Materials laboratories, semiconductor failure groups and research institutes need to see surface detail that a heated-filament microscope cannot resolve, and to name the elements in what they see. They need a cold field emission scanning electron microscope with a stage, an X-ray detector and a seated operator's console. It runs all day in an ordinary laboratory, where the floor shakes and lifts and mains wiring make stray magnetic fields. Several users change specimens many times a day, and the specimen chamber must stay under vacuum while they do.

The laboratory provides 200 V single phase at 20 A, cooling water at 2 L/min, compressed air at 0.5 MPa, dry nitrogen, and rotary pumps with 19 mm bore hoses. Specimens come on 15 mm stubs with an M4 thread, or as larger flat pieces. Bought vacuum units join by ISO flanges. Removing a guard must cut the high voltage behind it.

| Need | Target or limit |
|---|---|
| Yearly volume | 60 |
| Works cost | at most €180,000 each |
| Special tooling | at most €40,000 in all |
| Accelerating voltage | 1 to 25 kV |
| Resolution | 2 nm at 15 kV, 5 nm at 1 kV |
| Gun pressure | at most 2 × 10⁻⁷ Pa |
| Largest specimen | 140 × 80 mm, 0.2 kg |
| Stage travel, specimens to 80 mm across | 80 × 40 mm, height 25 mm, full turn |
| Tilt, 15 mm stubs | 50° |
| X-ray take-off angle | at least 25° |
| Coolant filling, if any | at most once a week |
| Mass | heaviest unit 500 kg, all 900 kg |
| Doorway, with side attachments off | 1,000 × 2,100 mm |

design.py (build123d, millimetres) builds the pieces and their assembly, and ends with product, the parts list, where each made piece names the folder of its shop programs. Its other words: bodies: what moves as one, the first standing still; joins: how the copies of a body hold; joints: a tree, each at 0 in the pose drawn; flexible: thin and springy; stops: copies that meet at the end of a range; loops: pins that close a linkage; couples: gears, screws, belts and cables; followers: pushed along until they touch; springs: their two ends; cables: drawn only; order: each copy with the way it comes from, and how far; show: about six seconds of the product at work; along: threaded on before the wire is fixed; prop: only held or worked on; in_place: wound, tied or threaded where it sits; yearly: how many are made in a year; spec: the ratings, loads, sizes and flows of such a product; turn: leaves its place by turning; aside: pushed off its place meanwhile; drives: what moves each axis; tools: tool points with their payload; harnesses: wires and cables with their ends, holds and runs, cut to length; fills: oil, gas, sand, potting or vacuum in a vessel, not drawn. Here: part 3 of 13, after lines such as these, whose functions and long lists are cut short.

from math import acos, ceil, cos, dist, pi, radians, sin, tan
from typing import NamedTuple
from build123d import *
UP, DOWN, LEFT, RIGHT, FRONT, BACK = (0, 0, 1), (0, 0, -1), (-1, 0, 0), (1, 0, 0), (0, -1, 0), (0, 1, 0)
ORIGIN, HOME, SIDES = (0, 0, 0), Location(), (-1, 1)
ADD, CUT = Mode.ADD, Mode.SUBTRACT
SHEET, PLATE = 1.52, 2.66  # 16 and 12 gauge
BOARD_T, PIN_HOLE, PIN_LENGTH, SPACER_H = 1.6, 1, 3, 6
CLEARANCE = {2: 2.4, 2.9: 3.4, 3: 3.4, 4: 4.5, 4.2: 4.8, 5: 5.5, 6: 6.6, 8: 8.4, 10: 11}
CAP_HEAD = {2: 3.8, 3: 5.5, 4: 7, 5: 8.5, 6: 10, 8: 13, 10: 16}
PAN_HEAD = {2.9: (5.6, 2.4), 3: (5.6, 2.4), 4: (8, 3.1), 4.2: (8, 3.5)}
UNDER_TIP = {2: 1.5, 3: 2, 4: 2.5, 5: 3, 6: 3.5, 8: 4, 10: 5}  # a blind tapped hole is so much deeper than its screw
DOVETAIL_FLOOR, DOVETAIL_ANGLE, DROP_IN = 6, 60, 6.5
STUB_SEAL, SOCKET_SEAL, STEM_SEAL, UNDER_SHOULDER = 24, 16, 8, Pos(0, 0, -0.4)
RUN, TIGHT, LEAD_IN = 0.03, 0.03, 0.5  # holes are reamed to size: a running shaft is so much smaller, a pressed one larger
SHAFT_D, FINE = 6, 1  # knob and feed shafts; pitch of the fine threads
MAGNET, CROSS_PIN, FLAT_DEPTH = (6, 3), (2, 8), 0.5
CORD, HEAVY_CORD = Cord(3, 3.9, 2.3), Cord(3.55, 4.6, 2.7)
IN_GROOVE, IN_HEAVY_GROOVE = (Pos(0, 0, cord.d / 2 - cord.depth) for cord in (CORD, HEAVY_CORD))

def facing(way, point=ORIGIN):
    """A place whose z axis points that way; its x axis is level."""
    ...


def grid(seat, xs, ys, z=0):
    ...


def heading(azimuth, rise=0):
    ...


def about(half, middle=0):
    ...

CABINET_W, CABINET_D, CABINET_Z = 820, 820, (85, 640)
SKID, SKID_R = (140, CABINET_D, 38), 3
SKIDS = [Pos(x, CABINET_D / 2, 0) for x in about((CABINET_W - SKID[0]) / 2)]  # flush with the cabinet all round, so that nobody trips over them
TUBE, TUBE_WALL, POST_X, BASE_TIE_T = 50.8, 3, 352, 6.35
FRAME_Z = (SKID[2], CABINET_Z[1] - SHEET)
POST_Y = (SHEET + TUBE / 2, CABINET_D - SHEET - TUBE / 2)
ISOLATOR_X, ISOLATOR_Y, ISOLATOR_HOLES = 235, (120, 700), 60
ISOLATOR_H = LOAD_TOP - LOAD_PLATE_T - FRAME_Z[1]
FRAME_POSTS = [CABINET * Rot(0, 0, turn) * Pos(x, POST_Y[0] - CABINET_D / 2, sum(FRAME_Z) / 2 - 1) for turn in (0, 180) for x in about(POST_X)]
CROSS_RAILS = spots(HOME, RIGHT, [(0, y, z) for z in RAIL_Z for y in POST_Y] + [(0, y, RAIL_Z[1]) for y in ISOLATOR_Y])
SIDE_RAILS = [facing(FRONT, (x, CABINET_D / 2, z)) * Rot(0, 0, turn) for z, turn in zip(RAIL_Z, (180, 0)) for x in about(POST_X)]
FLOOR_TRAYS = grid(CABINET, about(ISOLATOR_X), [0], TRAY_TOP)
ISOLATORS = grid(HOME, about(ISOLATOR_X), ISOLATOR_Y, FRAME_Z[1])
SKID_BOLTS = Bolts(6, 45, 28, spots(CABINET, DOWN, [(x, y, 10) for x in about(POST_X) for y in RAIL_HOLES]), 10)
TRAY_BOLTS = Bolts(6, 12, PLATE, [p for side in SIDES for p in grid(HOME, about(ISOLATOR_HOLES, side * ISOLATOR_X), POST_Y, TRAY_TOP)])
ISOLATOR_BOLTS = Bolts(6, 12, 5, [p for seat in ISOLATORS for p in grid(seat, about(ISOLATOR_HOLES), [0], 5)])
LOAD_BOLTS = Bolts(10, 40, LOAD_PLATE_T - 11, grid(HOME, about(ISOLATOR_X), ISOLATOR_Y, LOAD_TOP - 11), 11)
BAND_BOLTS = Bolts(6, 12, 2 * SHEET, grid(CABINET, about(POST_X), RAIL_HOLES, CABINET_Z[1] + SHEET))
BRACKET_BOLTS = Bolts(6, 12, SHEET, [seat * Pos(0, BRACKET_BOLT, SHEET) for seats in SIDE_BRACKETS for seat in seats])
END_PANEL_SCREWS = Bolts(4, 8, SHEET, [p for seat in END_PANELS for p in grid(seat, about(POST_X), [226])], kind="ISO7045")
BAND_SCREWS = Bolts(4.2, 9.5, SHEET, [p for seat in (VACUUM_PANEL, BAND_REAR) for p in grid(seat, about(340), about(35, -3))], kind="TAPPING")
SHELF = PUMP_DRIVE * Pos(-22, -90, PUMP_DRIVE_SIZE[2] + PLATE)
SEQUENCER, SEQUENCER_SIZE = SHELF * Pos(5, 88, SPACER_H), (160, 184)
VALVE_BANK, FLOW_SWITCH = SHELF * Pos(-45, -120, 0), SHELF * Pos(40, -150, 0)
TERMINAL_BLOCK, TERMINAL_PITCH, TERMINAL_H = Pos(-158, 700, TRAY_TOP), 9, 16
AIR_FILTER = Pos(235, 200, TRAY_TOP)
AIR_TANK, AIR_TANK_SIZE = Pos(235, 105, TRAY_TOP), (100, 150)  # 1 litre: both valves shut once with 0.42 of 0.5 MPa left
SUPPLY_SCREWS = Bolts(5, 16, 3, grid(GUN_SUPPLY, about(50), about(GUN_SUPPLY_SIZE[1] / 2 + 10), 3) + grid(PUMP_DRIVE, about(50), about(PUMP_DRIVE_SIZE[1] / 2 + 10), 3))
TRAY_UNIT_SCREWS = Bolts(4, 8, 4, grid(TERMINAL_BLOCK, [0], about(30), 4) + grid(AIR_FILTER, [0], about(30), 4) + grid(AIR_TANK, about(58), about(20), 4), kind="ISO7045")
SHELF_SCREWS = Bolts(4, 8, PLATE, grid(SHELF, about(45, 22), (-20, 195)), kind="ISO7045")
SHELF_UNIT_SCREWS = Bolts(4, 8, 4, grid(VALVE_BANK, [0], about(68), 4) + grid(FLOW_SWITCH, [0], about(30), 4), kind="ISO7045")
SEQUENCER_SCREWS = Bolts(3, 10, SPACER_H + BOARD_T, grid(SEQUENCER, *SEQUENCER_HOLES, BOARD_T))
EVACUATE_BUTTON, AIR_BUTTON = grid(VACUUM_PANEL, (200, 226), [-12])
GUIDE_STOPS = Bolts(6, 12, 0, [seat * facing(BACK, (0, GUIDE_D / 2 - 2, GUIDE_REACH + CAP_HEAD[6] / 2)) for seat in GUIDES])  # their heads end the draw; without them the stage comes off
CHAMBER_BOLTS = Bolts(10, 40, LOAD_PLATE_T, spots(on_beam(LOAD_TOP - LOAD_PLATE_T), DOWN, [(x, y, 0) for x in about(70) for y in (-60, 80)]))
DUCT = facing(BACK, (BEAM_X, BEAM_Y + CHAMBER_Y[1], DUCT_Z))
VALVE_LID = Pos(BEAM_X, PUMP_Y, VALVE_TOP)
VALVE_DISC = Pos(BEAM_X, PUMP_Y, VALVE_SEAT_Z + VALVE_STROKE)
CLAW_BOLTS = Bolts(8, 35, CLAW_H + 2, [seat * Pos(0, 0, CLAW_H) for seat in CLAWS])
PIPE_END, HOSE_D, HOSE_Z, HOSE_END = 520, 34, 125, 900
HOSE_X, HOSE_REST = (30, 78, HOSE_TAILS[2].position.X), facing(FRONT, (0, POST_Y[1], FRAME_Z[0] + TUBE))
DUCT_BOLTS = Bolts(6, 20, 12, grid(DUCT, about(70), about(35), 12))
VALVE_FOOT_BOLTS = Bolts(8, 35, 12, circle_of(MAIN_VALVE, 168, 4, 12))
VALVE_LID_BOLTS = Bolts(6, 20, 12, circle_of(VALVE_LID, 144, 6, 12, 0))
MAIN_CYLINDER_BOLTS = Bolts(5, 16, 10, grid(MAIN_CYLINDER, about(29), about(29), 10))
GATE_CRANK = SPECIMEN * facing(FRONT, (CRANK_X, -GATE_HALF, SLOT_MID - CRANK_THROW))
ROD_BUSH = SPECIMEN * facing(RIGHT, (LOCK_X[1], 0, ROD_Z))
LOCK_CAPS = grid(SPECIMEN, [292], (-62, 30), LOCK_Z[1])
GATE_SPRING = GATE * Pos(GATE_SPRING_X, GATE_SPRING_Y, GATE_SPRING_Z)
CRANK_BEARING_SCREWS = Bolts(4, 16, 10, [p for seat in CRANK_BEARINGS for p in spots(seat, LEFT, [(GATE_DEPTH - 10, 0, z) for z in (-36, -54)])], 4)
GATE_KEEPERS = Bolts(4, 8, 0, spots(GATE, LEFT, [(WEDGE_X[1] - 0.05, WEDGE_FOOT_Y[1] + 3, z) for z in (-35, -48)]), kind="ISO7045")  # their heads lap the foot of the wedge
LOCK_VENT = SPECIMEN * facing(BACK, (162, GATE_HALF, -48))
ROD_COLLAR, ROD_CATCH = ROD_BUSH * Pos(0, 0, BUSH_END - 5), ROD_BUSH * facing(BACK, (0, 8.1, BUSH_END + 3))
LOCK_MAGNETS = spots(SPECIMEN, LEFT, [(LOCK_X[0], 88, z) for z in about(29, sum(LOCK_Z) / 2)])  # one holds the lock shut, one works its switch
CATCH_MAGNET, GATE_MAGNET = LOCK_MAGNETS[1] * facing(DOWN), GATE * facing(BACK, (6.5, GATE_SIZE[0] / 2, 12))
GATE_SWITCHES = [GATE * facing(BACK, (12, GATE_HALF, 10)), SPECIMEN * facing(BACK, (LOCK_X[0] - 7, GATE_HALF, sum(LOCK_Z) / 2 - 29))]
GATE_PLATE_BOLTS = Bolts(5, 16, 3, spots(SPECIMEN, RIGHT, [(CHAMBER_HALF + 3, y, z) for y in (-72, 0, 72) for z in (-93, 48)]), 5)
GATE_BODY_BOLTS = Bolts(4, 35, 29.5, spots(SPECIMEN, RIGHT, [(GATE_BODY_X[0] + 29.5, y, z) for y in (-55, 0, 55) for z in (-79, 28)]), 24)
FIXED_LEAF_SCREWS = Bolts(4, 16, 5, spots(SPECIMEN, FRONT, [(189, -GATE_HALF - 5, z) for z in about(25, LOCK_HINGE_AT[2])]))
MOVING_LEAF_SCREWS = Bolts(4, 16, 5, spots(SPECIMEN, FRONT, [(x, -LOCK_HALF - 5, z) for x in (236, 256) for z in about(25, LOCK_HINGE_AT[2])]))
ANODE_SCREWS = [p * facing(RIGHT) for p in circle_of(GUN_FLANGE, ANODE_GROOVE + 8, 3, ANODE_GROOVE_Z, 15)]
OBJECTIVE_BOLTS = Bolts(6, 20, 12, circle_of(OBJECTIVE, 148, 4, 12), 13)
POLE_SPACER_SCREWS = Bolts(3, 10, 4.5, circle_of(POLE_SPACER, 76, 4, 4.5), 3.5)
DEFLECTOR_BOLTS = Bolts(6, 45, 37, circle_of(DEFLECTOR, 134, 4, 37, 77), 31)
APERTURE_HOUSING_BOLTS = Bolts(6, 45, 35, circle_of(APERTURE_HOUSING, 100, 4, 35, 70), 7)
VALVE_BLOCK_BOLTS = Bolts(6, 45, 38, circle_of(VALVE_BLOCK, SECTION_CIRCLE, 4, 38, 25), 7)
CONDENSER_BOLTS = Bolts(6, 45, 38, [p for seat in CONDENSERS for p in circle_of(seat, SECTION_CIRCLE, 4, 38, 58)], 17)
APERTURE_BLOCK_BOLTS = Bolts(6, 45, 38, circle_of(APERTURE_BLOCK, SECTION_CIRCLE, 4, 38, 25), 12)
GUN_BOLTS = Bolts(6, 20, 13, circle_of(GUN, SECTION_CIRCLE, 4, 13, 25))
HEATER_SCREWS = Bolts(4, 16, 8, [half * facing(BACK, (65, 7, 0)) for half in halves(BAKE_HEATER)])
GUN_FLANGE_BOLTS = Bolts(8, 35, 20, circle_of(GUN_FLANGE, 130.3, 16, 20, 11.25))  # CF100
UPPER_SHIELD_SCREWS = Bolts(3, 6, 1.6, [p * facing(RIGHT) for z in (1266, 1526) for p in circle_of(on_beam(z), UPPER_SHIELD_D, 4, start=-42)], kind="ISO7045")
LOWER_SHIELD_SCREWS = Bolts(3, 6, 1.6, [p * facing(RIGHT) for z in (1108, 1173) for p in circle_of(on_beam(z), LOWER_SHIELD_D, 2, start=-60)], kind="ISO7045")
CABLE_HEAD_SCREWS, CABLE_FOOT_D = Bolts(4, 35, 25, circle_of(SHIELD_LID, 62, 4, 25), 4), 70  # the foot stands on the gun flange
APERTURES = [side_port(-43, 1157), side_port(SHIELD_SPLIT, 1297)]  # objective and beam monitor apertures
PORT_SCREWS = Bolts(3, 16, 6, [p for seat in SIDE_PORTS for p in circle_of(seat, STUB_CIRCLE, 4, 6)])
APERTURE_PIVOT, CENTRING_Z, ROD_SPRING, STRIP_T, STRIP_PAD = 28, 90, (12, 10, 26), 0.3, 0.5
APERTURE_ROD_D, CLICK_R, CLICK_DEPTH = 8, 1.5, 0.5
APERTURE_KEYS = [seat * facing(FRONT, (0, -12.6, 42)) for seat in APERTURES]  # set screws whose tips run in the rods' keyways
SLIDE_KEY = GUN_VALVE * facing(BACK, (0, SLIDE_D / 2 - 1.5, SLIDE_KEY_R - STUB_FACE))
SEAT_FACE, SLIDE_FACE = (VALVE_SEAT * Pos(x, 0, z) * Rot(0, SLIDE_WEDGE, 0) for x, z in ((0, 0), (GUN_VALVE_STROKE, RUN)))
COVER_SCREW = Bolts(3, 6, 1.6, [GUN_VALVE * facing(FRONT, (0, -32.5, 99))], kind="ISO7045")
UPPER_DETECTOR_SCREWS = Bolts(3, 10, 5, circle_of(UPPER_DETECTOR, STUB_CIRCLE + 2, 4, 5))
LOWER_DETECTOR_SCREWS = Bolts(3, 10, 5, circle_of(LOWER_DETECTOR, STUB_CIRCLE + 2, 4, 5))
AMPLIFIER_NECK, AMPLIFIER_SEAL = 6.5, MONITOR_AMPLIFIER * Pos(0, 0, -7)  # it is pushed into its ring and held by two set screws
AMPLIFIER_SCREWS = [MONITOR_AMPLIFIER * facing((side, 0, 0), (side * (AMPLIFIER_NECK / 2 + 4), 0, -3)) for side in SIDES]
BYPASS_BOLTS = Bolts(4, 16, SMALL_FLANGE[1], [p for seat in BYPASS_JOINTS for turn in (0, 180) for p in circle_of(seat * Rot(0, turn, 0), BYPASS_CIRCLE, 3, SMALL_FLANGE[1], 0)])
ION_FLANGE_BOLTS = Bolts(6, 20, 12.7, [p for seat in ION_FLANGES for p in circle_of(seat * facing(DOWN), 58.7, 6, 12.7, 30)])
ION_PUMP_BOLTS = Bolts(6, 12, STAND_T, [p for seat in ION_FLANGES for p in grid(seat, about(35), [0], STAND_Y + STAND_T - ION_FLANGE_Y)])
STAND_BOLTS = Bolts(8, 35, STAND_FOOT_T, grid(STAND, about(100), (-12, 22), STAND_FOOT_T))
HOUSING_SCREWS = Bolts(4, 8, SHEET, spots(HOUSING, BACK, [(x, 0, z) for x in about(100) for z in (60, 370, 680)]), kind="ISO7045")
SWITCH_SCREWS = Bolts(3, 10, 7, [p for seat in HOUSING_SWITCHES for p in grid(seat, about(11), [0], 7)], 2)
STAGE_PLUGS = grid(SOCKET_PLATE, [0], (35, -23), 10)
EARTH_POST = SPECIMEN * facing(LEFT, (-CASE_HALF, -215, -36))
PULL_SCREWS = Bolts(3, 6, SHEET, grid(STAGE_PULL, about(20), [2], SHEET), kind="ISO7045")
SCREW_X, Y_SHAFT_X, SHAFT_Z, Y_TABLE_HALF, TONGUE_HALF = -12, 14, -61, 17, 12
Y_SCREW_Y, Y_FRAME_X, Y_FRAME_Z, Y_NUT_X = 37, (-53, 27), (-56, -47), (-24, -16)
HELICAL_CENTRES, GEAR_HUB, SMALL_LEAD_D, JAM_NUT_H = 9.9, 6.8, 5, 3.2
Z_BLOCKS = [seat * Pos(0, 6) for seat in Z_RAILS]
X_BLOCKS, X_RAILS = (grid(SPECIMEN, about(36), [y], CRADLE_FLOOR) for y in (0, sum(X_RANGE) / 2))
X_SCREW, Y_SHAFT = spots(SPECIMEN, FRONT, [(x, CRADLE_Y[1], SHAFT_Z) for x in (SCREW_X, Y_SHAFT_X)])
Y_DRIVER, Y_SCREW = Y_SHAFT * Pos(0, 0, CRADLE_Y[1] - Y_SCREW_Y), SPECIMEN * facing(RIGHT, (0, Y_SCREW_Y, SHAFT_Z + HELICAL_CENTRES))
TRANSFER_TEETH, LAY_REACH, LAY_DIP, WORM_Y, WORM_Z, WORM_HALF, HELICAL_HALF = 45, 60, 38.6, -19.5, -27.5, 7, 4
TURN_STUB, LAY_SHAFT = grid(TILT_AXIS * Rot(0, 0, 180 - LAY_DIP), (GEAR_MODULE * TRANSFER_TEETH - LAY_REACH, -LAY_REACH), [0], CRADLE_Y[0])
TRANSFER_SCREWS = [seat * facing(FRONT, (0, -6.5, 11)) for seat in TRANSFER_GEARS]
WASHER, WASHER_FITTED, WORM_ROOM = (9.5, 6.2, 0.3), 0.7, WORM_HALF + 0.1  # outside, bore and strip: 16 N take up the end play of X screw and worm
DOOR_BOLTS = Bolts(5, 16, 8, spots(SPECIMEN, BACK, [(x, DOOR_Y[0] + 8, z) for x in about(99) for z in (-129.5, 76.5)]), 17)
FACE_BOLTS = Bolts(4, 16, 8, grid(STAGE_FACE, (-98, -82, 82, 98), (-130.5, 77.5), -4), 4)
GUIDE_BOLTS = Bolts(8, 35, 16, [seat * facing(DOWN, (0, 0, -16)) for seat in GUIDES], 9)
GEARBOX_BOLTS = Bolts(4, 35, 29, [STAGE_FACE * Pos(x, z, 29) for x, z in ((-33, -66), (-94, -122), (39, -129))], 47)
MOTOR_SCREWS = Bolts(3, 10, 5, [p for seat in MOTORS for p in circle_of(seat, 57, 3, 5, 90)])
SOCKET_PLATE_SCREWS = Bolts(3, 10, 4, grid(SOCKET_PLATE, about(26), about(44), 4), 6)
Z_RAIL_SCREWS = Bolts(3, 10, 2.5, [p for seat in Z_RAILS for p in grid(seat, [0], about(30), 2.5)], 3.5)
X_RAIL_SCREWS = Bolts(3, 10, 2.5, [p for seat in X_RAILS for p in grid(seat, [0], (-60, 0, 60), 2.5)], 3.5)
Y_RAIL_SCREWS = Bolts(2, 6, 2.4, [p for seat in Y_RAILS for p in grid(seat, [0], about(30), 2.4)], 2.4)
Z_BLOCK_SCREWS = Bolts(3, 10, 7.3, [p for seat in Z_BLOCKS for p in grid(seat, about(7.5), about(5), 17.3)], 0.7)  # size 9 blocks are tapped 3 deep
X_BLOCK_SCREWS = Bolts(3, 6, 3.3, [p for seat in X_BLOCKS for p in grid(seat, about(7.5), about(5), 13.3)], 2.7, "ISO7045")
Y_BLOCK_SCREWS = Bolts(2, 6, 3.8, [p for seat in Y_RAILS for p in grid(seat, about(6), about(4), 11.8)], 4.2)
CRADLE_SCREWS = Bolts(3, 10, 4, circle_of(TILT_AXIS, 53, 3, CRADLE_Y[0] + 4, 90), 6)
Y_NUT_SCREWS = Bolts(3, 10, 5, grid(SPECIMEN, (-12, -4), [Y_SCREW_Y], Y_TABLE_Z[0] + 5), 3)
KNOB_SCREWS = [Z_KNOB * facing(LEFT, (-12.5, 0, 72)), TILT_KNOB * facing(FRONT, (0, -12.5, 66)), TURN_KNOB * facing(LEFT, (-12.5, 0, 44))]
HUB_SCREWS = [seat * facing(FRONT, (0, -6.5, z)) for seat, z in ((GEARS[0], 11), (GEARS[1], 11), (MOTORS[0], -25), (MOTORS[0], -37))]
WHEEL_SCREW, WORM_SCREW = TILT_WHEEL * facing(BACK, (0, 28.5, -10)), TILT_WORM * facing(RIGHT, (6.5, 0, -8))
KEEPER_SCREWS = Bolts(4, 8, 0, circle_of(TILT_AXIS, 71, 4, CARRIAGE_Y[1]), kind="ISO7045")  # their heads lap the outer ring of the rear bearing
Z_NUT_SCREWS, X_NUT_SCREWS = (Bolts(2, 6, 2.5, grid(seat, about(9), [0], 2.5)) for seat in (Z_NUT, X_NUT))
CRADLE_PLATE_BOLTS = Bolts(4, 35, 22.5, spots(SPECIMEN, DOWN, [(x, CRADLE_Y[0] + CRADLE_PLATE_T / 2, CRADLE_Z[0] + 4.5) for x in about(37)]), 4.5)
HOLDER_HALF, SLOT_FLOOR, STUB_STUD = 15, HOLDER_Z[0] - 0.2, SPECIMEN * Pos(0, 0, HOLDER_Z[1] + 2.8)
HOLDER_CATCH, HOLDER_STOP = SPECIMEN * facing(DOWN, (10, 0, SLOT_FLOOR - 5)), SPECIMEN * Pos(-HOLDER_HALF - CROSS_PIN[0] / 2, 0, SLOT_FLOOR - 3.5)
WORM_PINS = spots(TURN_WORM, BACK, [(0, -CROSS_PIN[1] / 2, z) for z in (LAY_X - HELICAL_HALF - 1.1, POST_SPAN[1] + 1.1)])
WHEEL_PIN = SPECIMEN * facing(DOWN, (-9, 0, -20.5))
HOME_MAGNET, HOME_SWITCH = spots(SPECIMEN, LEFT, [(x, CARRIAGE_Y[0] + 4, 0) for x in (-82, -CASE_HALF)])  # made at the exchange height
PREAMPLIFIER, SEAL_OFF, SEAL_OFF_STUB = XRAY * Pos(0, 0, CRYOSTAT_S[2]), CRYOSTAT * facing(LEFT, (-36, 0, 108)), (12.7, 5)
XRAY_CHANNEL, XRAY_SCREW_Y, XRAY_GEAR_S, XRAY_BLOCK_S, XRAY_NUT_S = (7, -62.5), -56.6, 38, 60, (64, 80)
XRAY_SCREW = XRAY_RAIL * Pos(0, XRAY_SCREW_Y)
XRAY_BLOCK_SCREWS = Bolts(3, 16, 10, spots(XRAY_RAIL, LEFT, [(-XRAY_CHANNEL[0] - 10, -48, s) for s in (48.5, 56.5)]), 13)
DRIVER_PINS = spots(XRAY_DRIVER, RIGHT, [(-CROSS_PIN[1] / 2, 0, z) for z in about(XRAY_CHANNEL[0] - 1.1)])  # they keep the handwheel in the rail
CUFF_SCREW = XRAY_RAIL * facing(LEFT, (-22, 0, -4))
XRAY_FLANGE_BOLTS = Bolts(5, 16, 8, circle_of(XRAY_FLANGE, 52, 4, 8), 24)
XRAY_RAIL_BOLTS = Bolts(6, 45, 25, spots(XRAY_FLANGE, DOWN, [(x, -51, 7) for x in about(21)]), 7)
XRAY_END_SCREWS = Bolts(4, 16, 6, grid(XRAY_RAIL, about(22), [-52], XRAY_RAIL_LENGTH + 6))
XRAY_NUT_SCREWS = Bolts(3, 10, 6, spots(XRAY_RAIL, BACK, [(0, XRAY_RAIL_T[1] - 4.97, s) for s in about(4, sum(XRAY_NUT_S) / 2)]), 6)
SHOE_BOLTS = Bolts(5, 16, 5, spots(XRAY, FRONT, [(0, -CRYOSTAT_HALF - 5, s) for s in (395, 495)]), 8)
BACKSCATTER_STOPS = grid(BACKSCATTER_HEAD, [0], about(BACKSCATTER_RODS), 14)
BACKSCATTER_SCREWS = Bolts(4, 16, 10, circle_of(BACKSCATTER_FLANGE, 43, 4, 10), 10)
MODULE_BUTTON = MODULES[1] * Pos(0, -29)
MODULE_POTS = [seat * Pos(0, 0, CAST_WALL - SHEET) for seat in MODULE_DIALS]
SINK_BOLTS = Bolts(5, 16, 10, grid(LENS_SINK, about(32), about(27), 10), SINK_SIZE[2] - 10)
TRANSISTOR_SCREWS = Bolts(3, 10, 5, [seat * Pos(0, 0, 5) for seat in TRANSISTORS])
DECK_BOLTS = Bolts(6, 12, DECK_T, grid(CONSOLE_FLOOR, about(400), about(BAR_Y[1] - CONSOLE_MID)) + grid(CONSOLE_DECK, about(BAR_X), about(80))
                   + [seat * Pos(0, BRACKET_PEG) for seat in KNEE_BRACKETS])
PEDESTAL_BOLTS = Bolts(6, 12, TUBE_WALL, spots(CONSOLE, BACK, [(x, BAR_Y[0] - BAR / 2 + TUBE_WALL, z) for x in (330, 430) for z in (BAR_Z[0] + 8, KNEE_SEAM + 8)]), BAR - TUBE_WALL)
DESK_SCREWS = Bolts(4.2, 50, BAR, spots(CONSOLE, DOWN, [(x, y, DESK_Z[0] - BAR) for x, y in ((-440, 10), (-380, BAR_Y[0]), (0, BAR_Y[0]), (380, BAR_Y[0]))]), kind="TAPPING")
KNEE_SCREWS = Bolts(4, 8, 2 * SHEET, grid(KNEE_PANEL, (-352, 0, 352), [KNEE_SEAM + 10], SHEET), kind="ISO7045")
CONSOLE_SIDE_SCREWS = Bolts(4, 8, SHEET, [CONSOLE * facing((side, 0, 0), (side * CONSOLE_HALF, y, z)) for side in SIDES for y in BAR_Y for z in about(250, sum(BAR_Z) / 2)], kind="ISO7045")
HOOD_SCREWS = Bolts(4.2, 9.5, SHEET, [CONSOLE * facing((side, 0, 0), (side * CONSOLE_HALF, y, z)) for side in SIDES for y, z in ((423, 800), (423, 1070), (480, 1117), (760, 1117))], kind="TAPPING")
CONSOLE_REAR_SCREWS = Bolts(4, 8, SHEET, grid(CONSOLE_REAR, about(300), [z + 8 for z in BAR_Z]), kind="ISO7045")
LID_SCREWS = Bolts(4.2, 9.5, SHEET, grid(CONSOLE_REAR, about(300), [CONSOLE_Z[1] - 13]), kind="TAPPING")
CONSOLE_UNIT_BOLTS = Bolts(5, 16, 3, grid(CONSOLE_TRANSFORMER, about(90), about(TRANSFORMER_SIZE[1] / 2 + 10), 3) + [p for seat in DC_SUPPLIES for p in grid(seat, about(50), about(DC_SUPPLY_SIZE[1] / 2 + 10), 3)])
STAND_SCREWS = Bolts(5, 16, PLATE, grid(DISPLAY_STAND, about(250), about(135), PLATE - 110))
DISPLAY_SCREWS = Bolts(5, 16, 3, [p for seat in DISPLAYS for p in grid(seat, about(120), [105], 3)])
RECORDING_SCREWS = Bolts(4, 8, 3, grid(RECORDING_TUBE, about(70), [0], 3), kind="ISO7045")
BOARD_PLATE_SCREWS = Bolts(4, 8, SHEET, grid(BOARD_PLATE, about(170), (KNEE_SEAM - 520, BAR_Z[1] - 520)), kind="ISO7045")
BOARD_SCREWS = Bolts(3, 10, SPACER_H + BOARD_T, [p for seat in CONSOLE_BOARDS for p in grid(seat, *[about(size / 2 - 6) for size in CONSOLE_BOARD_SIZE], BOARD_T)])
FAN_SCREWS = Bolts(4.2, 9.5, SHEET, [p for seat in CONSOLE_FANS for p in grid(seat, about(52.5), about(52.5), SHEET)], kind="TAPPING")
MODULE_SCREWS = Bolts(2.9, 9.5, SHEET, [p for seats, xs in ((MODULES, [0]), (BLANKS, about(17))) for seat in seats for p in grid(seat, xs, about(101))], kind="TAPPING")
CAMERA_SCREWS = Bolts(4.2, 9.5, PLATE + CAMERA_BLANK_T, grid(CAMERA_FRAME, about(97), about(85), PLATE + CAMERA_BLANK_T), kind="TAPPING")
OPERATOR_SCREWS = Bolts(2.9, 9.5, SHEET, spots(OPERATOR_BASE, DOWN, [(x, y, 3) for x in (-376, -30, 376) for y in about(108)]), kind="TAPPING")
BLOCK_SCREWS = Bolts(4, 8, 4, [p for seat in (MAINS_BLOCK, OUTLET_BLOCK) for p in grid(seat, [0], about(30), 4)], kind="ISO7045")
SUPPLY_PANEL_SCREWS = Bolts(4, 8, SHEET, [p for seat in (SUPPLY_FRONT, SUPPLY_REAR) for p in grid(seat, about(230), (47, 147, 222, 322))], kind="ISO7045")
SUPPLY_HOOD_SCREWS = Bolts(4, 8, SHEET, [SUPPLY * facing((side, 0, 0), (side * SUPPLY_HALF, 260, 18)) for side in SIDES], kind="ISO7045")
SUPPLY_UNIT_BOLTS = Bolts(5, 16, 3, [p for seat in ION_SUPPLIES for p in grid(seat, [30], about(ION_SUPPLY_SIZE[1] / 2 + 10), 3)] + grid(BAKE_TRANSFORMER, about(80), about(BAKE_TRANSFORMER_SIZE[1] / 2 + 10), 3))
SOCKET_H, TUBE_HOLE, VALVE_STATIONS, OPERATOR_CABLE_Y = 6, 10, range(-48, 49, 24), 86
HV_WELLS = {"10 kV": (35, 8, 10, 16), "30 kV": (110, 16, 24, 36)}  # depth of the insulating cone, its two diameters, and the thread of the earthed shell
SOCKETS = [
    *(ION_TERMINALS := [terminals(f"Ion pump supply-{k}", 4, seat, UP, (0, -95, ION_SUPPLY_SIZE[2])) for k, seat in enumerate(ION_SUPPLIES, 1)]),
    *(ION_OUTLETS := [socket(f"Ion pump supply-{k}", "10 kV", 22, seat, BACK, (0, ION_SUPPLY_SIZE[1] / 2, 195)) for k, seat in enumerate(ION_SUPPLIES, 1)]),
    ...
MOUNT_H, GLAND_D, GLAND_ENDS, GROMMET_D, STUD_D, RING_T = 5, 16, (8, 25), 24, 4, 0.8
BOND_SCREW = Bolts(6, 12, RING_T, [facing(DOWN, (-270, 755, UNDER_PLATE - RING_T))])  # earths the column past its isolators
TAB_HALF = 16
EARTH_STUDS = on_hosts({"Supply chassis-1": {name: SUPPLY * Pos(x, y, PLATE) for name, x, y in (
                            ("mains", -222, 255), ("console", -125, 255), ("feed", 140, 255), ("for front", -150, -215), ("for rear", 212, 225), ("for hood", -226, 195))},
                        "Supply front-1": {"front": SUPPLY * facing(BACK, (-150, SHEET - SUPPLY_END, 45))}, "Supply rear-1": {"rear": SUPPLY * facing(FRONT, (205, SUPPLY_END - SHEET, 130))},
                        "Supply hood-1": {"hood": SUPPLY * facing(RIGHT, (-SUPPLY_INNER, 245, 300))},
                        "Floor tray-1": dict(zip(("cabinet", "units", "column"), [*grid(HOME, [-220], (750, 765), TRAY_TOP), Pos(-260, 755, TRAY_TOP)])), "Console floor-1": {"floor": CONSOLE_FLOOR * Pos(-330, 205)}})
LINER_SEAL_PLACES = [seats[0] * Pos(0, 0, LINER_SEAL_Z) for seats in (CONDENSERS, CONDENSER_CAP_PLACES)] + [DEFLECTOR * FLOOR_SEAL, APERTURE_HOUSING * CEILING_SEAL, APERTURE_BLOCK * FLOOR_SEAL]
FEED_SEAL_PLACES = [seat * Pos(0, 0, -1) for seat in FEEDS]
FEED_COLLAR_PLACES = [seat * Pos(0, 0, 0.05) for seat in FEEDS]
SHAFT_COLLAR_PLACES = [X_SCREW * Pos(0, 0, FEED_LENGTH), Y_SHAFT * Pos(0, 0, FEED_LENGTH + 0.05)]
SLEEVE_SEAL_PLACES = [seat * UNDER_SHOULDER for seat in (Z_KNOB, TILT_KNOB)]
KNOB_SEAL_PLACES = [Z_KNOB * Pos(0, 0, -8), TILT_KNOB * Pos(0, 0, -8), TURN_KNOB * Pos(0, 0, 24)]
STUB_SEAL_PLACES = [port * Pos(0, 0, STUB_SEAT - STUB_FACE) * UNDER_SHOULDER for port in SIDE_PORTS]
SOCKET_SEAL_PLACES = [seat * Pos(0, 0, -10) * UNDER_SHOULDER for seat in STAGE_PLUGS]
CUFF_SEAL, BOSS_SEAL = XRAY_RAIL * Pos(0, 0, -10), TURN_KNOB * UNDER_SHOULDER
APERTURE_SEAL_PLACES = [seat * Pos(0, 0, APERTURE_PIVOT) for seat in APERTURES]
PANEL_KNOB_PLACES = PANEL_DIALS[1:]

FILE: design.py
SMALL_SET_SCREWS = ANODE_SCREWS + HUB_SCREWS + [WHEEL_SCREW, WORM_SCREW] + TRANSFER_SCREWS + AMPLIFIER_SCREWS
KNOB_SET_SCREWS = KNOB_SCREWS + [STUB_STUD, CUFF_SCREW] + APERTURE_KEYS
MAGNETS, REED_SWITCHES = [*LOCK_MAGNETS, CATCH_MAGNET, GATE_MAGNET, HOME_MAGNET], [*GATE_SWITCHES, HOME_SWITCH]
CROSS_PINS = [WORM_PINS[0], WHEEL_PIN, *DRIVER_PINS, WORM_PINS[1], HOLDER_STOP, SLIDE_KEY]
SOCKET_SEALS = [seat * UNDER_SHOULDER for seat in STAGE_PLUGS + LOCK_CAPS] + [VALVE_LID * Pos(0, 0, 6), PREAMPLIFIER * UNDER_SHOULDER]
SCREW_GEARS = [Y_SCREW * Pos(0, 0, Y_SHAFT_X), XRAY_SCREW * Pos(0, 0, XRAY_GEAR_S)]
JAM_NUTS = [seat * Pos(0, 0, z) for seat in (Y_SCREW * Pos(0, 0, Y_FRAME_X[1] + RUN), SCREW_GEARS[1] * facing(DOWN, (0, 0, -HELICAL_HALF))) for z in (0, JAM_NUT_H)]
EARTH_NUTS = [place * Pos(0, 0, RING_T) for _, place in EARTH_STUDS.values()]
HEX_NUTS = EARTH_NUTS + JAM_NUTS
GUIDE_BLOCKS = Z_BLOCKS + X_BLOCKS
COIL_SPRINGS = [seat * Pos(0, 0, -ROD_SPRING[2]) for seat in APERTURES] + [GATE_SPRING]
ION_PLUGS = [port.place for port in ION_OUTLETS + ION_INLETS]
PANEL_KNOBS = MODULE_POTS + PANEL_KNOB_PLACES
GREEN_BUTTONS = [EVACUATE_BUTTON] + [MODULE_BUTTON]
SHAFT_SEALS = [ROD_BUSH * Pos(0, 0, 4)] + FEED_SEAL_PLACES + KNOB_SEAL_PLACES + [SEAT_FACE * UNDER_SHOULDER]
STEM_SEALS = [GATE_CRANK * Pos(0, 0, -3.5)] + APERTURE_SEAL_PLACES + LINER_SEAL_PLACES + [AMPLIFIER_SEAL] + [seat * UNDER_SHOULDER for seat in (EARTH_POST, LOCK_VENT)]
DUCT_SEALS = [seat * IN_HEAVY_GROOVE for seat in (DUCT, VALVE_DISC * facing(DOWN))]
STUB_SEALS = SLEEVE_SEAL_PLACES + STUB_SEAL_PLACES + SOCKET_SEAL_PLACES + [CUFF_SEAL, BOSS_SEAL]
SHAFT_COLLARS = FEED_COLLAR_PLACES + SHAFT_COLLAR_PLACES + [ROD_COLLAR] + BACKSCATTER_STOPS + [seat * Pos(0, 0, -5.05) for seat in (LAY_SHAFT, Y_SHAFT)]

SCREW_SETS = [SKID_BOLTS, TRAY_BOLTS, SUPPLY_SCREWS, TRAY_UNIT_SCREWS, SEQUENCER_SCREWS, SHELF_UNIT_SCREWS, SHELF_SCREWS, ISOLATOR_BOLTS, LOAD_BOLTS,
              CHAMBER_BOLTS, DUCT_BOLTS, VALVE_FOOT_BOLTS, MAIN_CYLINDER_BOLTS, VALVE_LID_BOLTS, CLAW_BOLTS, OBJECTIVE_BOLTS, DEFLECTOR_BOLTS,
              LOWER_SHIELD_SCREWS, VALVE_BLOCK_BOLTS, CONDENSER_BOLTS, APERTURE_BLOCK_BOLTS, GUN_BOLTS, HEATER_SCREWS, GUN_FLANGE_BOLTS, UPPER_SHIELD_SCREWS,
              CABLE_HEAD_SCREWS, GATE_PLATE_BOLTS, GATE_BODY_BOLTS, FIXED_LEAF_SCREWS, MOVING_LEAF_SCREWS, Z_RAIL_SCREWS, Z_BLOCK_SCREWS, X_RAIL_SCREWS,
              X_BLOCK_SCREWS, Y_RAIL_SCREWS, Y_NUT_SCREWS, Y_BLOCK_SCREWS, CRADLE_SCREWS, DOOR_BOLTS, FACE_BOLTS, MOTOR_SCREWS, PULL_SCREWS, GEARBOX_BOLTS,
              SOCKET_PLATE_SCREWS, GUIDE_BOLTS, PORT_SCREWS, UPPER_DETECTOR_SCREWS, LOWER_DETECTOR_SCREWS, ION_FLANGE_BOLTS, STAND_BOLTS, ION_PUMP_BOLTS,
              HOUSING_SCREWS, XRAY_RAIL_BOLTS, XRAY_FLANGE_BOLTS, XRAY_NUT_SCREWS, SHOE_BOLTS, XRAY_END_SCREWS, BACKSCATTER_SCREWS, BAND_BOLTS,
              END_PANEL_SCREWS, BAND_SCREWS, DECK_BOLTS, BOARD_PLATE_SCREWS, BOARD_SCREWS, CONSOLE_UNIT_BOLTS, RECORDING_SCREWS, CAMERA_SCREWS, PEDESTAL_BOLTS,
              DESK_SCREWS, KNEE_SCREWS, STAND_SCREWS, DISPLAY_SCREWS, CONSOLE_SIDE_SCREWS, MODULE_SCREWS, HOOD_SCREWS, FAN_SCREWS, CONSOLE_REAR_SCREWS,
              OPERATOR_SCREWS, SUPPLY_UNIT_BOLTS, SUPPLY_PANEL_SCREWS, SUPPLY_HOOD_SCREWS, POLE_SPACER_SCREWS, COVER_SCREW, KEEPER_SCREWS, Z_NUT_SCREWS,
              X_NUT_SCREWS, CRADLE_PLATE_BOLTS, SINK_BOLTS, TRANSISTOR_SCREWS, SWITCH_SCREWS, BLOCK_SCREWS, LID_SCREWS, BRACKET_BOLTS, GUIDE_STOPS, BOND_SCREW,
              APERTURE_HOUSING_BOLTS, BYPASS_BOLTS, XRAY_BLOCK_SCREWS, GATE_KEEPERS, CRANK_BEARING_SCREWS]


# ---------------------------------------------------------------- Features

SKETCH_PLANE = {"x": Plane.YZ, "y": Plane.XZ, "z": Plane.XY}
STANDING = (Align.CENTER, Align.CENTER, Align.MIN)


def outline(points):
    """A closed sketch through (u, v) or (u, v, corner radius)."""
    corners = [p[:2] for p in points]
    area = sum(a[0] * b[1] - a[1] * b[0] for a, b in zip(corners, corners[1:] + corners[:1]))
    with BuildSketch() as sketch:
        Polygon(*(corners if area > 0 else corners[::-1]), align=None)
        for radius in sorted({p[2] for p in points if len(p) > 2 and p[2]}):
            fillet([v for v in sketch.vertices() if any(p[2:] == (radius,) and dist(p[:2], (v.X, v.Y)) < 1e-4 for p in points)], radius)
    return sketch.sketch


def prism(axis, points, span, mode=ADD, seat=HOME):
    """An outline in the other two axes, extruded over span along the axis."""
    start = -max(span) if axis == "y" else min(span)
    extrude(seat * SKETCH_PLANE[axis].offset(start).location * outline(points), abs(span[1] - span[0]), mode=mode)


def block(x, y, z, mode=ADD, r=0, axis="z", seat=HOME):
    """A block between limits; r rounds its edges along the axis."""
    u, v, span = {"x": (y, z, x), "y": (x, z, y), "z": (x, y, z)}[axis]
    prism(axis, [(u[0], v[0], r), (u[1], v[0], r), (u[1], v[1], r), (u[0], v[1], r)], span, mode, seat)


def pads(places, w, h, span, mode=ADD):
    """A rectangular pad or window at each place, over span along its z."""
    with Locations(*[place * Pos(0, 0, min(span)) for place in places]):
        Box(w, h, abs(span[1] - span[0]), align=STANDING, mode=mode)


def slots(places, length, width, span, mode=CUT):
    """A slot with round ends along x at each place."""
    with BuildSketch() as slot:
        SlotOverall(length, width)
    for place in places:
        extrude(place * Pos(0, 0, min(span)) * slot.sketch, abs(span[1] - span[0]), mode=mode)


def boss(d, span, *places, mode=ADD):
    """A cylinder at each place, over span along its z."""
    with Locations(*[place * Pos(0, 0, min(span)) for place in places or [HOME]]):
        Cylinder(d / 2, abs(span[1] - span[0]), align=STANDING, mode=mode)


def bore(d, span, *places):
    boss(d, span, *places, mode=CUT)


def revolved(points, mode=ADD, seat=HOME):
    """A closed profile of (radius, z) or (radius, z, corner radius), turned about z."""
    revolve(seat * Plane.XZ.location * outline(points), Axis.Z.located(seat), mode=mode)


def turned(start, *steps, lead=(0, 0), mode=ADD, seat=HOME):
    """A stepped round from z = start: each step is (diameter, to z), or (diameter, end diameter, to z) for a cone; lead chamfers its two ends."""
    points, z = [(0, start)], start
    for step in steps:
        points += [p for p in ((step[0] / 2, z), (step[-2] / 2, step[-1])) if p != points[-1]]
        z = step[-1]
    flare = 1 if mode == CUT else -1
    if lead[0]:
        points[1:2] = [(points[1][0] + flare * lead[0], start), (points[1][0], start + lead[0])]
    if lead[1]:
        points[-1:] = [(points[-1][0], z - lead[1]), (points[-1][0] + flare * lead[1], z)]
    revolved(points + [(0, z)], mode, seat)


def relief(d, pitch=FINE):
    """The diameter of the groove in which an outside thread runs out."""
    return round(d - 1.6 * pitch, 1)


def wall_along(path, t, r=None):
    """The section of sheet that lies t to the left of a path, with bends of inside radius r."""
    r = t if r is None else r
    ways = [(Vector(b) - Vector(a)).normalized() for a, b in zip(path, path[1:])]
    near, far = [], []
    for point, a, b in zip(path, ways[:1] + ways, ways + ways[-1:]):
        mitre = Vector(-a.Y - b.Y, a.X + b.X) * (t / (1 + a.dot(b)))
        turn = a.cross(b).Z
        radii = (0, 0) if abs(turn) < 1e-6 else (r + t, r) if turn > 0 else (r, r + t)
        near.append((*point, radii[0]))
        far.append((point[0] + mitre.X, point[1] + mitre.Y, radii[1]))
    return near + far[::-1]


def tray(w, h, left=0, right=0, bottom=0, top=0, t=SHEET):
    """A panel, its outer face on z = 0, with flanges of these depths folded to -z and relieved at the corners."""
    bend = 2 * t + 0.5
    x = (-w / 2 + bend * bool(left), w / 2 - bend * bool(right))
    y = (-h / 2 + bend * bool(bottom), h / 2 - bend * bool(top))
    block(x, y, (-t, 0))
    for axis, span, edge, side, depth in (("y", y, w / 2, -1, left), ("y", y, w / 2, 1, right), ("x", x, h / 2, -1, bottom), ("x", x, h / 2, 1, top)):
        if depth:
            path = [(side * edge, -depth), (side * edge, 0), (side * (edge - bend), 0)]
            prism(axis, wall_along(path[::side], t), span)


def box_tube(size, wall, length):
    block(about(size / 2), about(size / 2), about(length / 2), r=wall)
    block(about(size / 2 - wall), about(size / 2 - wall), about(length / 2), CUT)


def ring(outer, inner, span):
    boss(outer, span)
    bore(inner, span)


def hexagon(flats, span, mode=ADD, seat=HOME):
    prism("z", [tuple(flats / 2 / cos(pi / 6) * v for v in heading(60 * k)[:2]) for k in range(6)], span, mode, seat)


def bent(points, radius, d, inner=0):
    """Wire, tube or hose along straights joined by bends."""
    with BuildLine() as path:
        FilletPolyline(*points, radius=radius)
    with BuildSketch(Plane(points[0], z_dir=Vector(points[1]) - Vector(points[0]))) as section:
        Circle(d / 2)
        if inner:
            Circle(inner / 2, mode=CUT)
    sweep(section.sketch, path.wire())


def local(seat, places):
    return [seat.inverse() * place for place in places]


def pierce(seat, *sets):
    """Clearance holes and counterbores for these screws, in the piece that sits at seat."""
    for screws in sets:
        bore(CLEARANCE[screws.m], (-screws.grip - 0.1, 0.1), *local(seat, screws.places))
        if screws.sink:
            bore(CAP_HEAD.get(screws.m, 8) + 1, (0, screws.sink), *local(seat, screws.places))


def tap(seat, *sets):
    """Tapped or pilot holes for these screws, in the piece that sits at seat."""
    for screws in sets:
        d, spare = (round(0.8 * screws.m, 1), screws.m / 2) if screws.kind == "TAPPING" else (screws.m, UNDER_TIP[screws.m])
        bore(d, (-screws.length - spare, -screws.grip + 0.1), *local(seat, screws.places))


def groove_section(cord, dovetail):
    mouth, floor = (DOVETAIL_FLOOR - 2 * cord.depth / tan(radians(DOVETAIL_ANGLE)), DOVETAIL_FLOOR) if dovetail else (cord.width, cord.width)
    return [(-mouth / 2, 0), (mouth / 2, 0), (floor / 2, -cord.depth), (-floor / 2, -cord.depth)]


def seal_groove(d, seat, cord=CORD, dovetail=False):
    """A face groove of mean diameter d under the seat."""
    revolved([(d / 2 + x, z) for x, z in groove_section(cord, dovetail)], CUT, seat)
    if dovetail:
        bore(DROP_IN, (-cord.depth, 0), seat * Pos(0, d / 2))


def frame_groove(size, seat, cord=CORD, dovetail=False):
    """A face groove round a window; size is the mean width, height and corner radius."""
    w, h, r = size
    with BuildSketch() as window:
        RectangleRounded(w, h, r)
    section = Plane.XZ.location * outline([(w / 2 + x, z) for x, z in groove_section(cord, dovetail)])
    sweep(seat * section, seat * window.sketch.wire(), mode=CUT)
    if dovetail:
        bore(DROP_IN, (-cord.depth, 0), seat * Pos(0, h / 2))


def shoulder_groove(d, seat):
    """A face groove for a ring of bore d and 1.5 cord, under the shoulder of a screwed stub."""
    revolved([(d / 2 - 0.25, 0), (d / 2 + 1.75, 0), (d / 2 + 1.75, -1.15), (d / 2 - 0.25, -1.15)], CUT, seat)


def shaft_groove(d, seat):
    """The groove in a bore for a shaft's O-ring of 1.5 cord."""
    bore(d + 2.4, about(1), seat)


def click_groove(d, z):
    """A round groove in a rod, for a sprung ball."""
    with Locations(Pos(0, 0, z)):
        Torus(d / 2 - CLICK_DEPTH + CLICK_R, CLICK_R, mode=CUT)


def flats(seat, length, *screws):
    """A flat on the shaft that sits at seat, under the tip of each set screw."""
    pads(local(seat, screws), 12, 7, (-length, 0), CUT)


def drive_flat(d, span):
    """The flat along a shaft that turns a gear with a D-shaped bore."""
    block(about(d), (-d, FLAT_DEPTH - d / 2), span, CUT)


def d_bore(d, span):
    with BuildSketch() as hole:
        Circle(d / 2)
        with Locations((0, FLAT_DEPTH - RUN - d)):
            Rectangle(d, d, mode=CUT)
    extrude(Pos(0, 0, span[0]) * hole.sketch, span[1] - span[0], mode=CUT)


def magnet_seats(seat, *magnets):
    bore(MAGNET[0] + 0.1, (-MAGNET[1], 0), *local(seat, magnets))


def switch_seats(seat, *switches):
    bore(6, (-8, 0), *local(seat, switches))


def clamp_half(inner, half, seat, screws):
    """Leaves half of a ring, with a plain ear and a tapped one for the screws across the split."""
    reach = local(seat, screws.places)[0].position.X + screws.m + 1
    for side in SIDES:
        block((side * inner, side * reach), (1, 7), about(half))
    split(bisect_by=Plane.XZ.offset(-1), keep=Keep.BOTTOM)
    pierce(seat, screws._replace(places=screws.places[:1]))
    tap(seat, screws._replace(places=screws.places[1:]))


def snap_body(w, h, depth, wall=SHEET):
    """The body of a snap-in panel part behind z = 0, with its two barbs."""
    block(about(w / 2 - 0.1), about(h / 2 - 0.1), (-depth, 0))
    prism("x", [(-h / 2 - 0.4, -wall), (h / 2 + 0.4, -wall), (h / 2 - 0.2, -wall - 3), (-h / 2 + 0.2, -wall - 3)], about(min(w / 4, 6)))


def solder_pins(pins, depth):
    """The pins behind a panel part of that depth."""
    boss(PIN_HOLE - 0.1, (-depth - PIN_LENGTH, -depth), *pins)


def hv_cone(kind, mode=ADD, seat=HOME):
    """The insulating cone and the thread of a high-voltage plug, or the well that takes them."""
    depth, tip, root, shell = HV_WELLS[kind]
    turned(-depth, (tip, root, -SOCKET_H), (shell, 0), mode=mode, seat=seat)


def sockets(copy, seat):
    """The sockets, terminal strips and hose ports of a bought unit."""
    for port in SOCKETS:
        if port.on == copy and isinstance(port.size, tuple):
            pads(local(seat, [port.place]), *port.size, (-SOCKET_H - 2, 0))
        elif port.on == copy:
            boss(port.size, (-SOCKET_H - 2, 0), *local(seat, [port.place]))
            if port.by in HV_WELLS:
                hv_cone(port.by, CUT, *local(seat, [port.place]))


def holes_for(copy, seat, d, fittings):
    """Holes for those of the studs, glands or grommets that sit in this copy."""
    places = [place for host, place in fittings.values() if host == copy]
    if places:
        bore(d, (-4, 0), *local(seat, places))


def key_caps(keys, span):
    """Tapered key caps, each (x, y, width, depth)."""
    add([Pos(x - w / 2, y + h / 2, span[0]) * Rot(90, 0, 0) * Solid.make_wedge(w, span[1] - span[0], h, 2, 2, w - 2, h - 2) for x, y, w, h in keys])


# ---------------------------------------------------------------- Standard parts

def standard(screws):
    return f"{screws.kind} {'' if screws.kind == 'TAPPING' else 'M'}{screws.m}x{screws.length}"


def alike(screws):
    """The places of all screws of this kind and size."""
    return [place for other in SCREW_SETS if standard(other) == standard(screws) for place in other.places]


def make_screw(screws):
    m = screws.m
    with BuildPart() as part:
        if screws.kind == "ISO4762":
            turned(-screws.length, (m, 0), (CAP_HEAD[m], 0.9 * m), (CAP_HEAD[m], 0.9 * CAP_HEAD[m], m))
            hexagon(0.8 * m, (0.45 * m, m), CUT)
        else:
            d, high = PAN_HEAD[m]
            point = [(0.2 * m, m, 0.8 * m - screws.length)] if screws.kind == "TAPPING" else []
            turned(-screws.length, *point, (m, 0), (d, high / 2), (d, 0.6 * d, high))
            pads([HOME, Rot(0, 0, 90)], d / 2, m / 5, (high / 2, high), CUT)
    return part.part


def make_set_screw(m, length):
    with BuildPart() as part:
        boss(m, (-length, 0))
        hexagon(m / 2, (-m / 2, 0), CUT)
    return part.part


def make_o_ring(inner, cord):
    with BuildPart() as part:
        Torus((inner + cord) / 2, cord / 2)
    return part.part


def make_frame_seal(size, cord=CORD):
    """An O-ring as it lies in the groove round a window."""
    with BuildPart() as part:
        w, h, r = size
        path = outline([(-w / 2, -h / 2, r), (w / 2, -h / 2, r), (w / 2, h / 2, r), (-w / 2, h / 2, r)]).wire()
        with BuildSketch(Plane(path @ 0, z_dir=path % 0)):
            Circle(cord.d / 2)
        sweep(path=path)
    return part.part


def make_sleeve(outer, inner, length):
    """Bearing rings, gaskets and spacers."""
    with BuildPart() as part:
        ring(outer, inner, (0, length))
    return part.part


def make_dowel(d, length):
    with BuildPart() as part:
        boss(d, (0, length))
    return part.part


def make_ball_plunger():
    with BuildPart() as part:
        boss(4, (-5, 0))
        hexagon(2, (-1.5, 0), CUT)
        with Locations(Pos(0, 0, -4.35)):
            Sphere(1.25)
    return part.part


def make_spring_washer():
    """Bowed about y, and pressed down from its free height of 1; its two tips stand on z = 0."""
    with BuildPart() as part:
        outer, inner, strip, high = *WASHER, WASHER_FITTED
        radius = outer ** 2 / 8 / (high - strip) + (high - strip) / 2
        axis = facing(BACK, (0, 0, high - strip - radius))
        boss(2 * (radius + strip), about(outer), axis)
        bore(2 * radius, about(outer), axis)
        boss(outer, (-1, high + 1), mode=Mode.INTERSECT)
        bore(inner, (-1, high + 1))
    return part.part


def make_catch_magnet():
    with BuildPart() as part:
        boss(MAGNET[0], (-MAGNET[1], 0))
    return part.part


def make_reed_switch():
    with BuildPart() as part:
        turned(-6, (6, 10), (4, 14))
        hexagon(10, (0, 3))
    return part.part


def make_tie_mount():
    """The bundle lies along x over its bridge."""
    with BuildPart() as part:
        block(about(9.5), about(9.5), (0, 1.5), r=2)
        block(about(5), about(3), (1.5, MOUNT_H))
        block(about(3), about(3), (1.5, MOUNT_H - 1.2), CUT)
    return part.part


def make_cable_gland():
    with BuildPart() as part:
        turned(-GLAND_ENDS[0], (GLAND_D, 0), (15.2, 5.5), (21.2, 20), (20, 15.2, GLAND_ENDS[1]))
        hexagon(19, (0, 3.5))
        bore(10.2, (-GLAND_ENDS[0], GLAND_ENDS[1]))
    return part.part


def make_nut(m, across, high):
    with BuildPart() as part:
        hexagon(across, (0, high))
        bore(m, (0, high))
    return part.part


def make_grommet():
    with BuildPart() as part:
        turned(-SHEET - 2.5, (GROMMET_D, GROMMET_D + 1.4, -SHEET), (GROMMET_D, 0), (GROMMET_D + 6, GROMMET_D + 2, 2.5))
        bore(GROMMET_D - 5, (-SHEET - 2.5, 2.5))
    return part.part


def make_hv_plug(kind, length):
    """Its earthed shell screws down and presses the rubber cone into the well."""
    with BuildPart() as part:
        shell = HV_WELLS[kind][3]
        hv_cone(kind)
        turned(0, (shell + 6, 0.7 * length), (shell + 6, 0.75 * shell, length))
    return part.part


def make_gland_tab():
    # Welded to the frame; its gland grips the mains cable
    with BuildPart() as part:
        block(about(TAB_HALF), about(TAB_HALF), (-SHEET, 0))
        bore(GLAND_D + 0.2, (-SHEET, 0))
    return part.part


# ---------------------------------------------------------------- Column cabinet

def make_frame_post():
    with BuildPart() as part:
        box_tube(TUBE, TUBE_WALL, FRAME_Z[1] - FRAME_Z[0] - 2)
        tap(FRAME_POSTS[0], END_PANEL_SCREWS)
    return part.part


def make_cross_rail():
    with BuildPart() as part:
        box_tube(TUBE, TUBE_WALL, 2 * POST_X - TUBE)
        tap(CROSS_RAILS[0], TRAY_BOLTS)
    return part.part


def make_side_rail():
    with BuildPart() as part:
        box_tube(TUBE, TUBE_WALL, POST_Y[1] - POST_Y[0] - TUBE)
        tap(SIDE_RAILS[0], SKID_BOLTS, BRACKET_BOLTS)
    return part.part


def make_base_tie():
    with BuildPart() as part:
        block(about(TUBE), about((POST_Y[1] - POST_Y[0] - TUBE) / 2), (0, BASE_TIE_T))
    return part.part


def make_hose_rest():
    # Carries the three vacuum hoses over the rear rail
    with BuildPart() as part:
        prism("z", [(4, 0), (138, 0), (152, 20, 6), (152, 62, 12), (4, 62, 12)], about(BASE_TIE_T / 2))
        bore(HOSE_D + 0.4, about(BASE_TIE_T), *grid(HOME, HOSE_X, [HOSE_Z - HOSE_REST.position.Z + 0.2]))
    return part.part


def make_skid():
    """Shipping timber, bolted under the frame; drilled alike for both sides."""
    with BuildPart() as part:
        block(about(SKID[0] / 2), about(SKID[1] / 2), (0, SKID[2]), r=SKID_R, axis="y")
        for seat in SKIDS:
            pierce(seat, SKID_BOLTS)
    return part.part


def make_floor_tray():
    """Drilled for the units of either side."""
    with BuildPart() as part:
        block(about(88), about(CABINET_D / 2 - 8), (-PLATE, 0), r=3)
        pierce(FLOOR_TRAYS[0], TRAY_BOLTS)
        for seat in FLOOR_TRAYS:
            tap(seat, SUPPLY_SCREWS, TRAY_UNIT_SCREWS)
        holes_for("Floor tray-1", FLOOR_TRAYS[0], STUD_D, EARTH_STUDS)
    return part.part


def case_screws(heads):
    """The cross-recessed heads of a bought unit's own screws."""
    for head in heads:
        turned(0, (6, 1), (6, 4, 2), seat=head)
        pads([head, head * Rot(0, 0, 90)], 3.2, 0.8, (1, 2), CUT)


def make_cased_unit(copy, size, seat, screws, tapped=(), side=0):
    """A supply in its sheet case, with a lid seam and a fixing flange at each end; side: the flank that has a screwed cover."""
    with BuildPart() as part:
        w, d, h = size
        block(about(w / 2), about(d / 2), (0, h), r=3)
        block(about(w / 2 + 1), about(d / 2 + 1), (h - 15, h), r=4)
        block(about(w / 2 - 5), about(d / 2 + 18), (0, 3))
        if side:
            flank = facing((side, 0, 0), (side * w / 2, 0, (h - 15) / 2))
            pads(grid(flank, [-d / 6], [0]), 1.5, h - 15, (-1, 0), CUT)
            boss(6, (0, 1.5), *grid(flank, about(d / 2 - 10), about(h / 2 - 40)))
        pierce(seat, screws)
        tap(seat, *tapped)
        sockets(copy, seat)
    return part.part

def make_shelf():
    with BuildPart() as part:
        tray(190, 440, left=15, t=PLATE)
        pierce(SHELF, SHELF_SCREWS)
        tap(SHELF, SHELF_UNIT_SCREWS, SEQUENCER_SCREWS)
    return part.part


def make_sequencer_board():
    """Switches the solenoid valves from the gauges and the water and air interlocks."""
    with BuildPart() as part:
        block(*[about(size / 2) for size in SEQUENCER_SIZE], (0, BOARD_T), r=2)
        pierce(SEQUENCER, SEQUENCER_SCREWS)
    return part.part


def make_solenoid_valve_bank():
    with BuildPart() as part:
        block(about(20), about(75), (0, 4))
        block(about(20), about(60), (4, 26))
        pads(grid(HOME, [0], VALVE_STATIONS), 32, 20, (26, 70))
        boss(10, (70, 76), *grid(HOME, [0], VALVE_STATIONS))
        pierce(VALVE_BANK, SHELF_UNIT_SCREWS)
        sockets("Solenoid valve bank-1", VALVE_BANK)
    return part.part


def make_water_flow_switch():
    with BuildPart() as part:
        block(about(18), about(37), (0, 4))
        block(about(18), about(20), (4, 110), r=4)
        hexagon(24, (110, 124))
        boss(12, (124, 145))
        pierce(FLOW_SWITCH, SHELF_UNIT_SCREWS)
        sockets("Water flow switch-1", FLOW_SWITCH)
    return part.part


def make_terminal_block():
    """Closed all round: its clamps lie behind the wire entries, out of a finger's reach."""
    with BuildPart() as part:
        block(about(9), about(36), (0, 4))
        block(about(9), about(24), (4, TERMINAL_H))
        bore(4.5, (TERMINAL_H - 4, TERMINAL_H), *grid(HOME, about(4.5), [k * TERMINAL_PITCH for k in range(-2, 3)]))
        pierce(TERMINAL_BLOCK, TRAY_UNIT_SCREWS)
    return part.part


def make_air_reservoir():
    # A non-return valve in its inlet keeps the air that shuts the gun and main valves when the supply fails
    with BuildPart() as part:
        d, high = AIR_TANK_SIZE
        block(about(65), about(28), (0, 4), r=4)
        revolved([(0, 4), (d / 2, 4, 10), (d / 2, high, 10), (0, high)])
        pierce(AIR_TANK, TRAY_UNIT_SCREWS)
        sockets("Air reservoir-1", AIR_TANK)
    return part.part


def make_air_filter_regulator():
    with BuildPart() as part:
        block(about(20), about(37), (0, 4))
        turned(4, (24, 40, 30), (40, 110), (46, 150), (30, 190))
        pierce(AIR_FILTER, TRAY_UNIT_SCREWS)
        sockets("Air filter regulator-1", AIR_FILTER)
    return part.part


def make_isolator():
    with BuildPart() as part:
        block(about(ISOLATOR_HOLES + 10), about(25), (0, 5), r=8)
        revolved([(0, 5), (44, 5), (44, 45), (50, 45, 4), (50, 75, 12), (30, 75), (30, ISOLATOR_H), (0, ISOLATOR_H)])
        pierce(ISOLATORS[0], ISOLATOR_BOLTS)
        tap(ISOLATORS[0], LOAD_BOLTS)
    return part.part
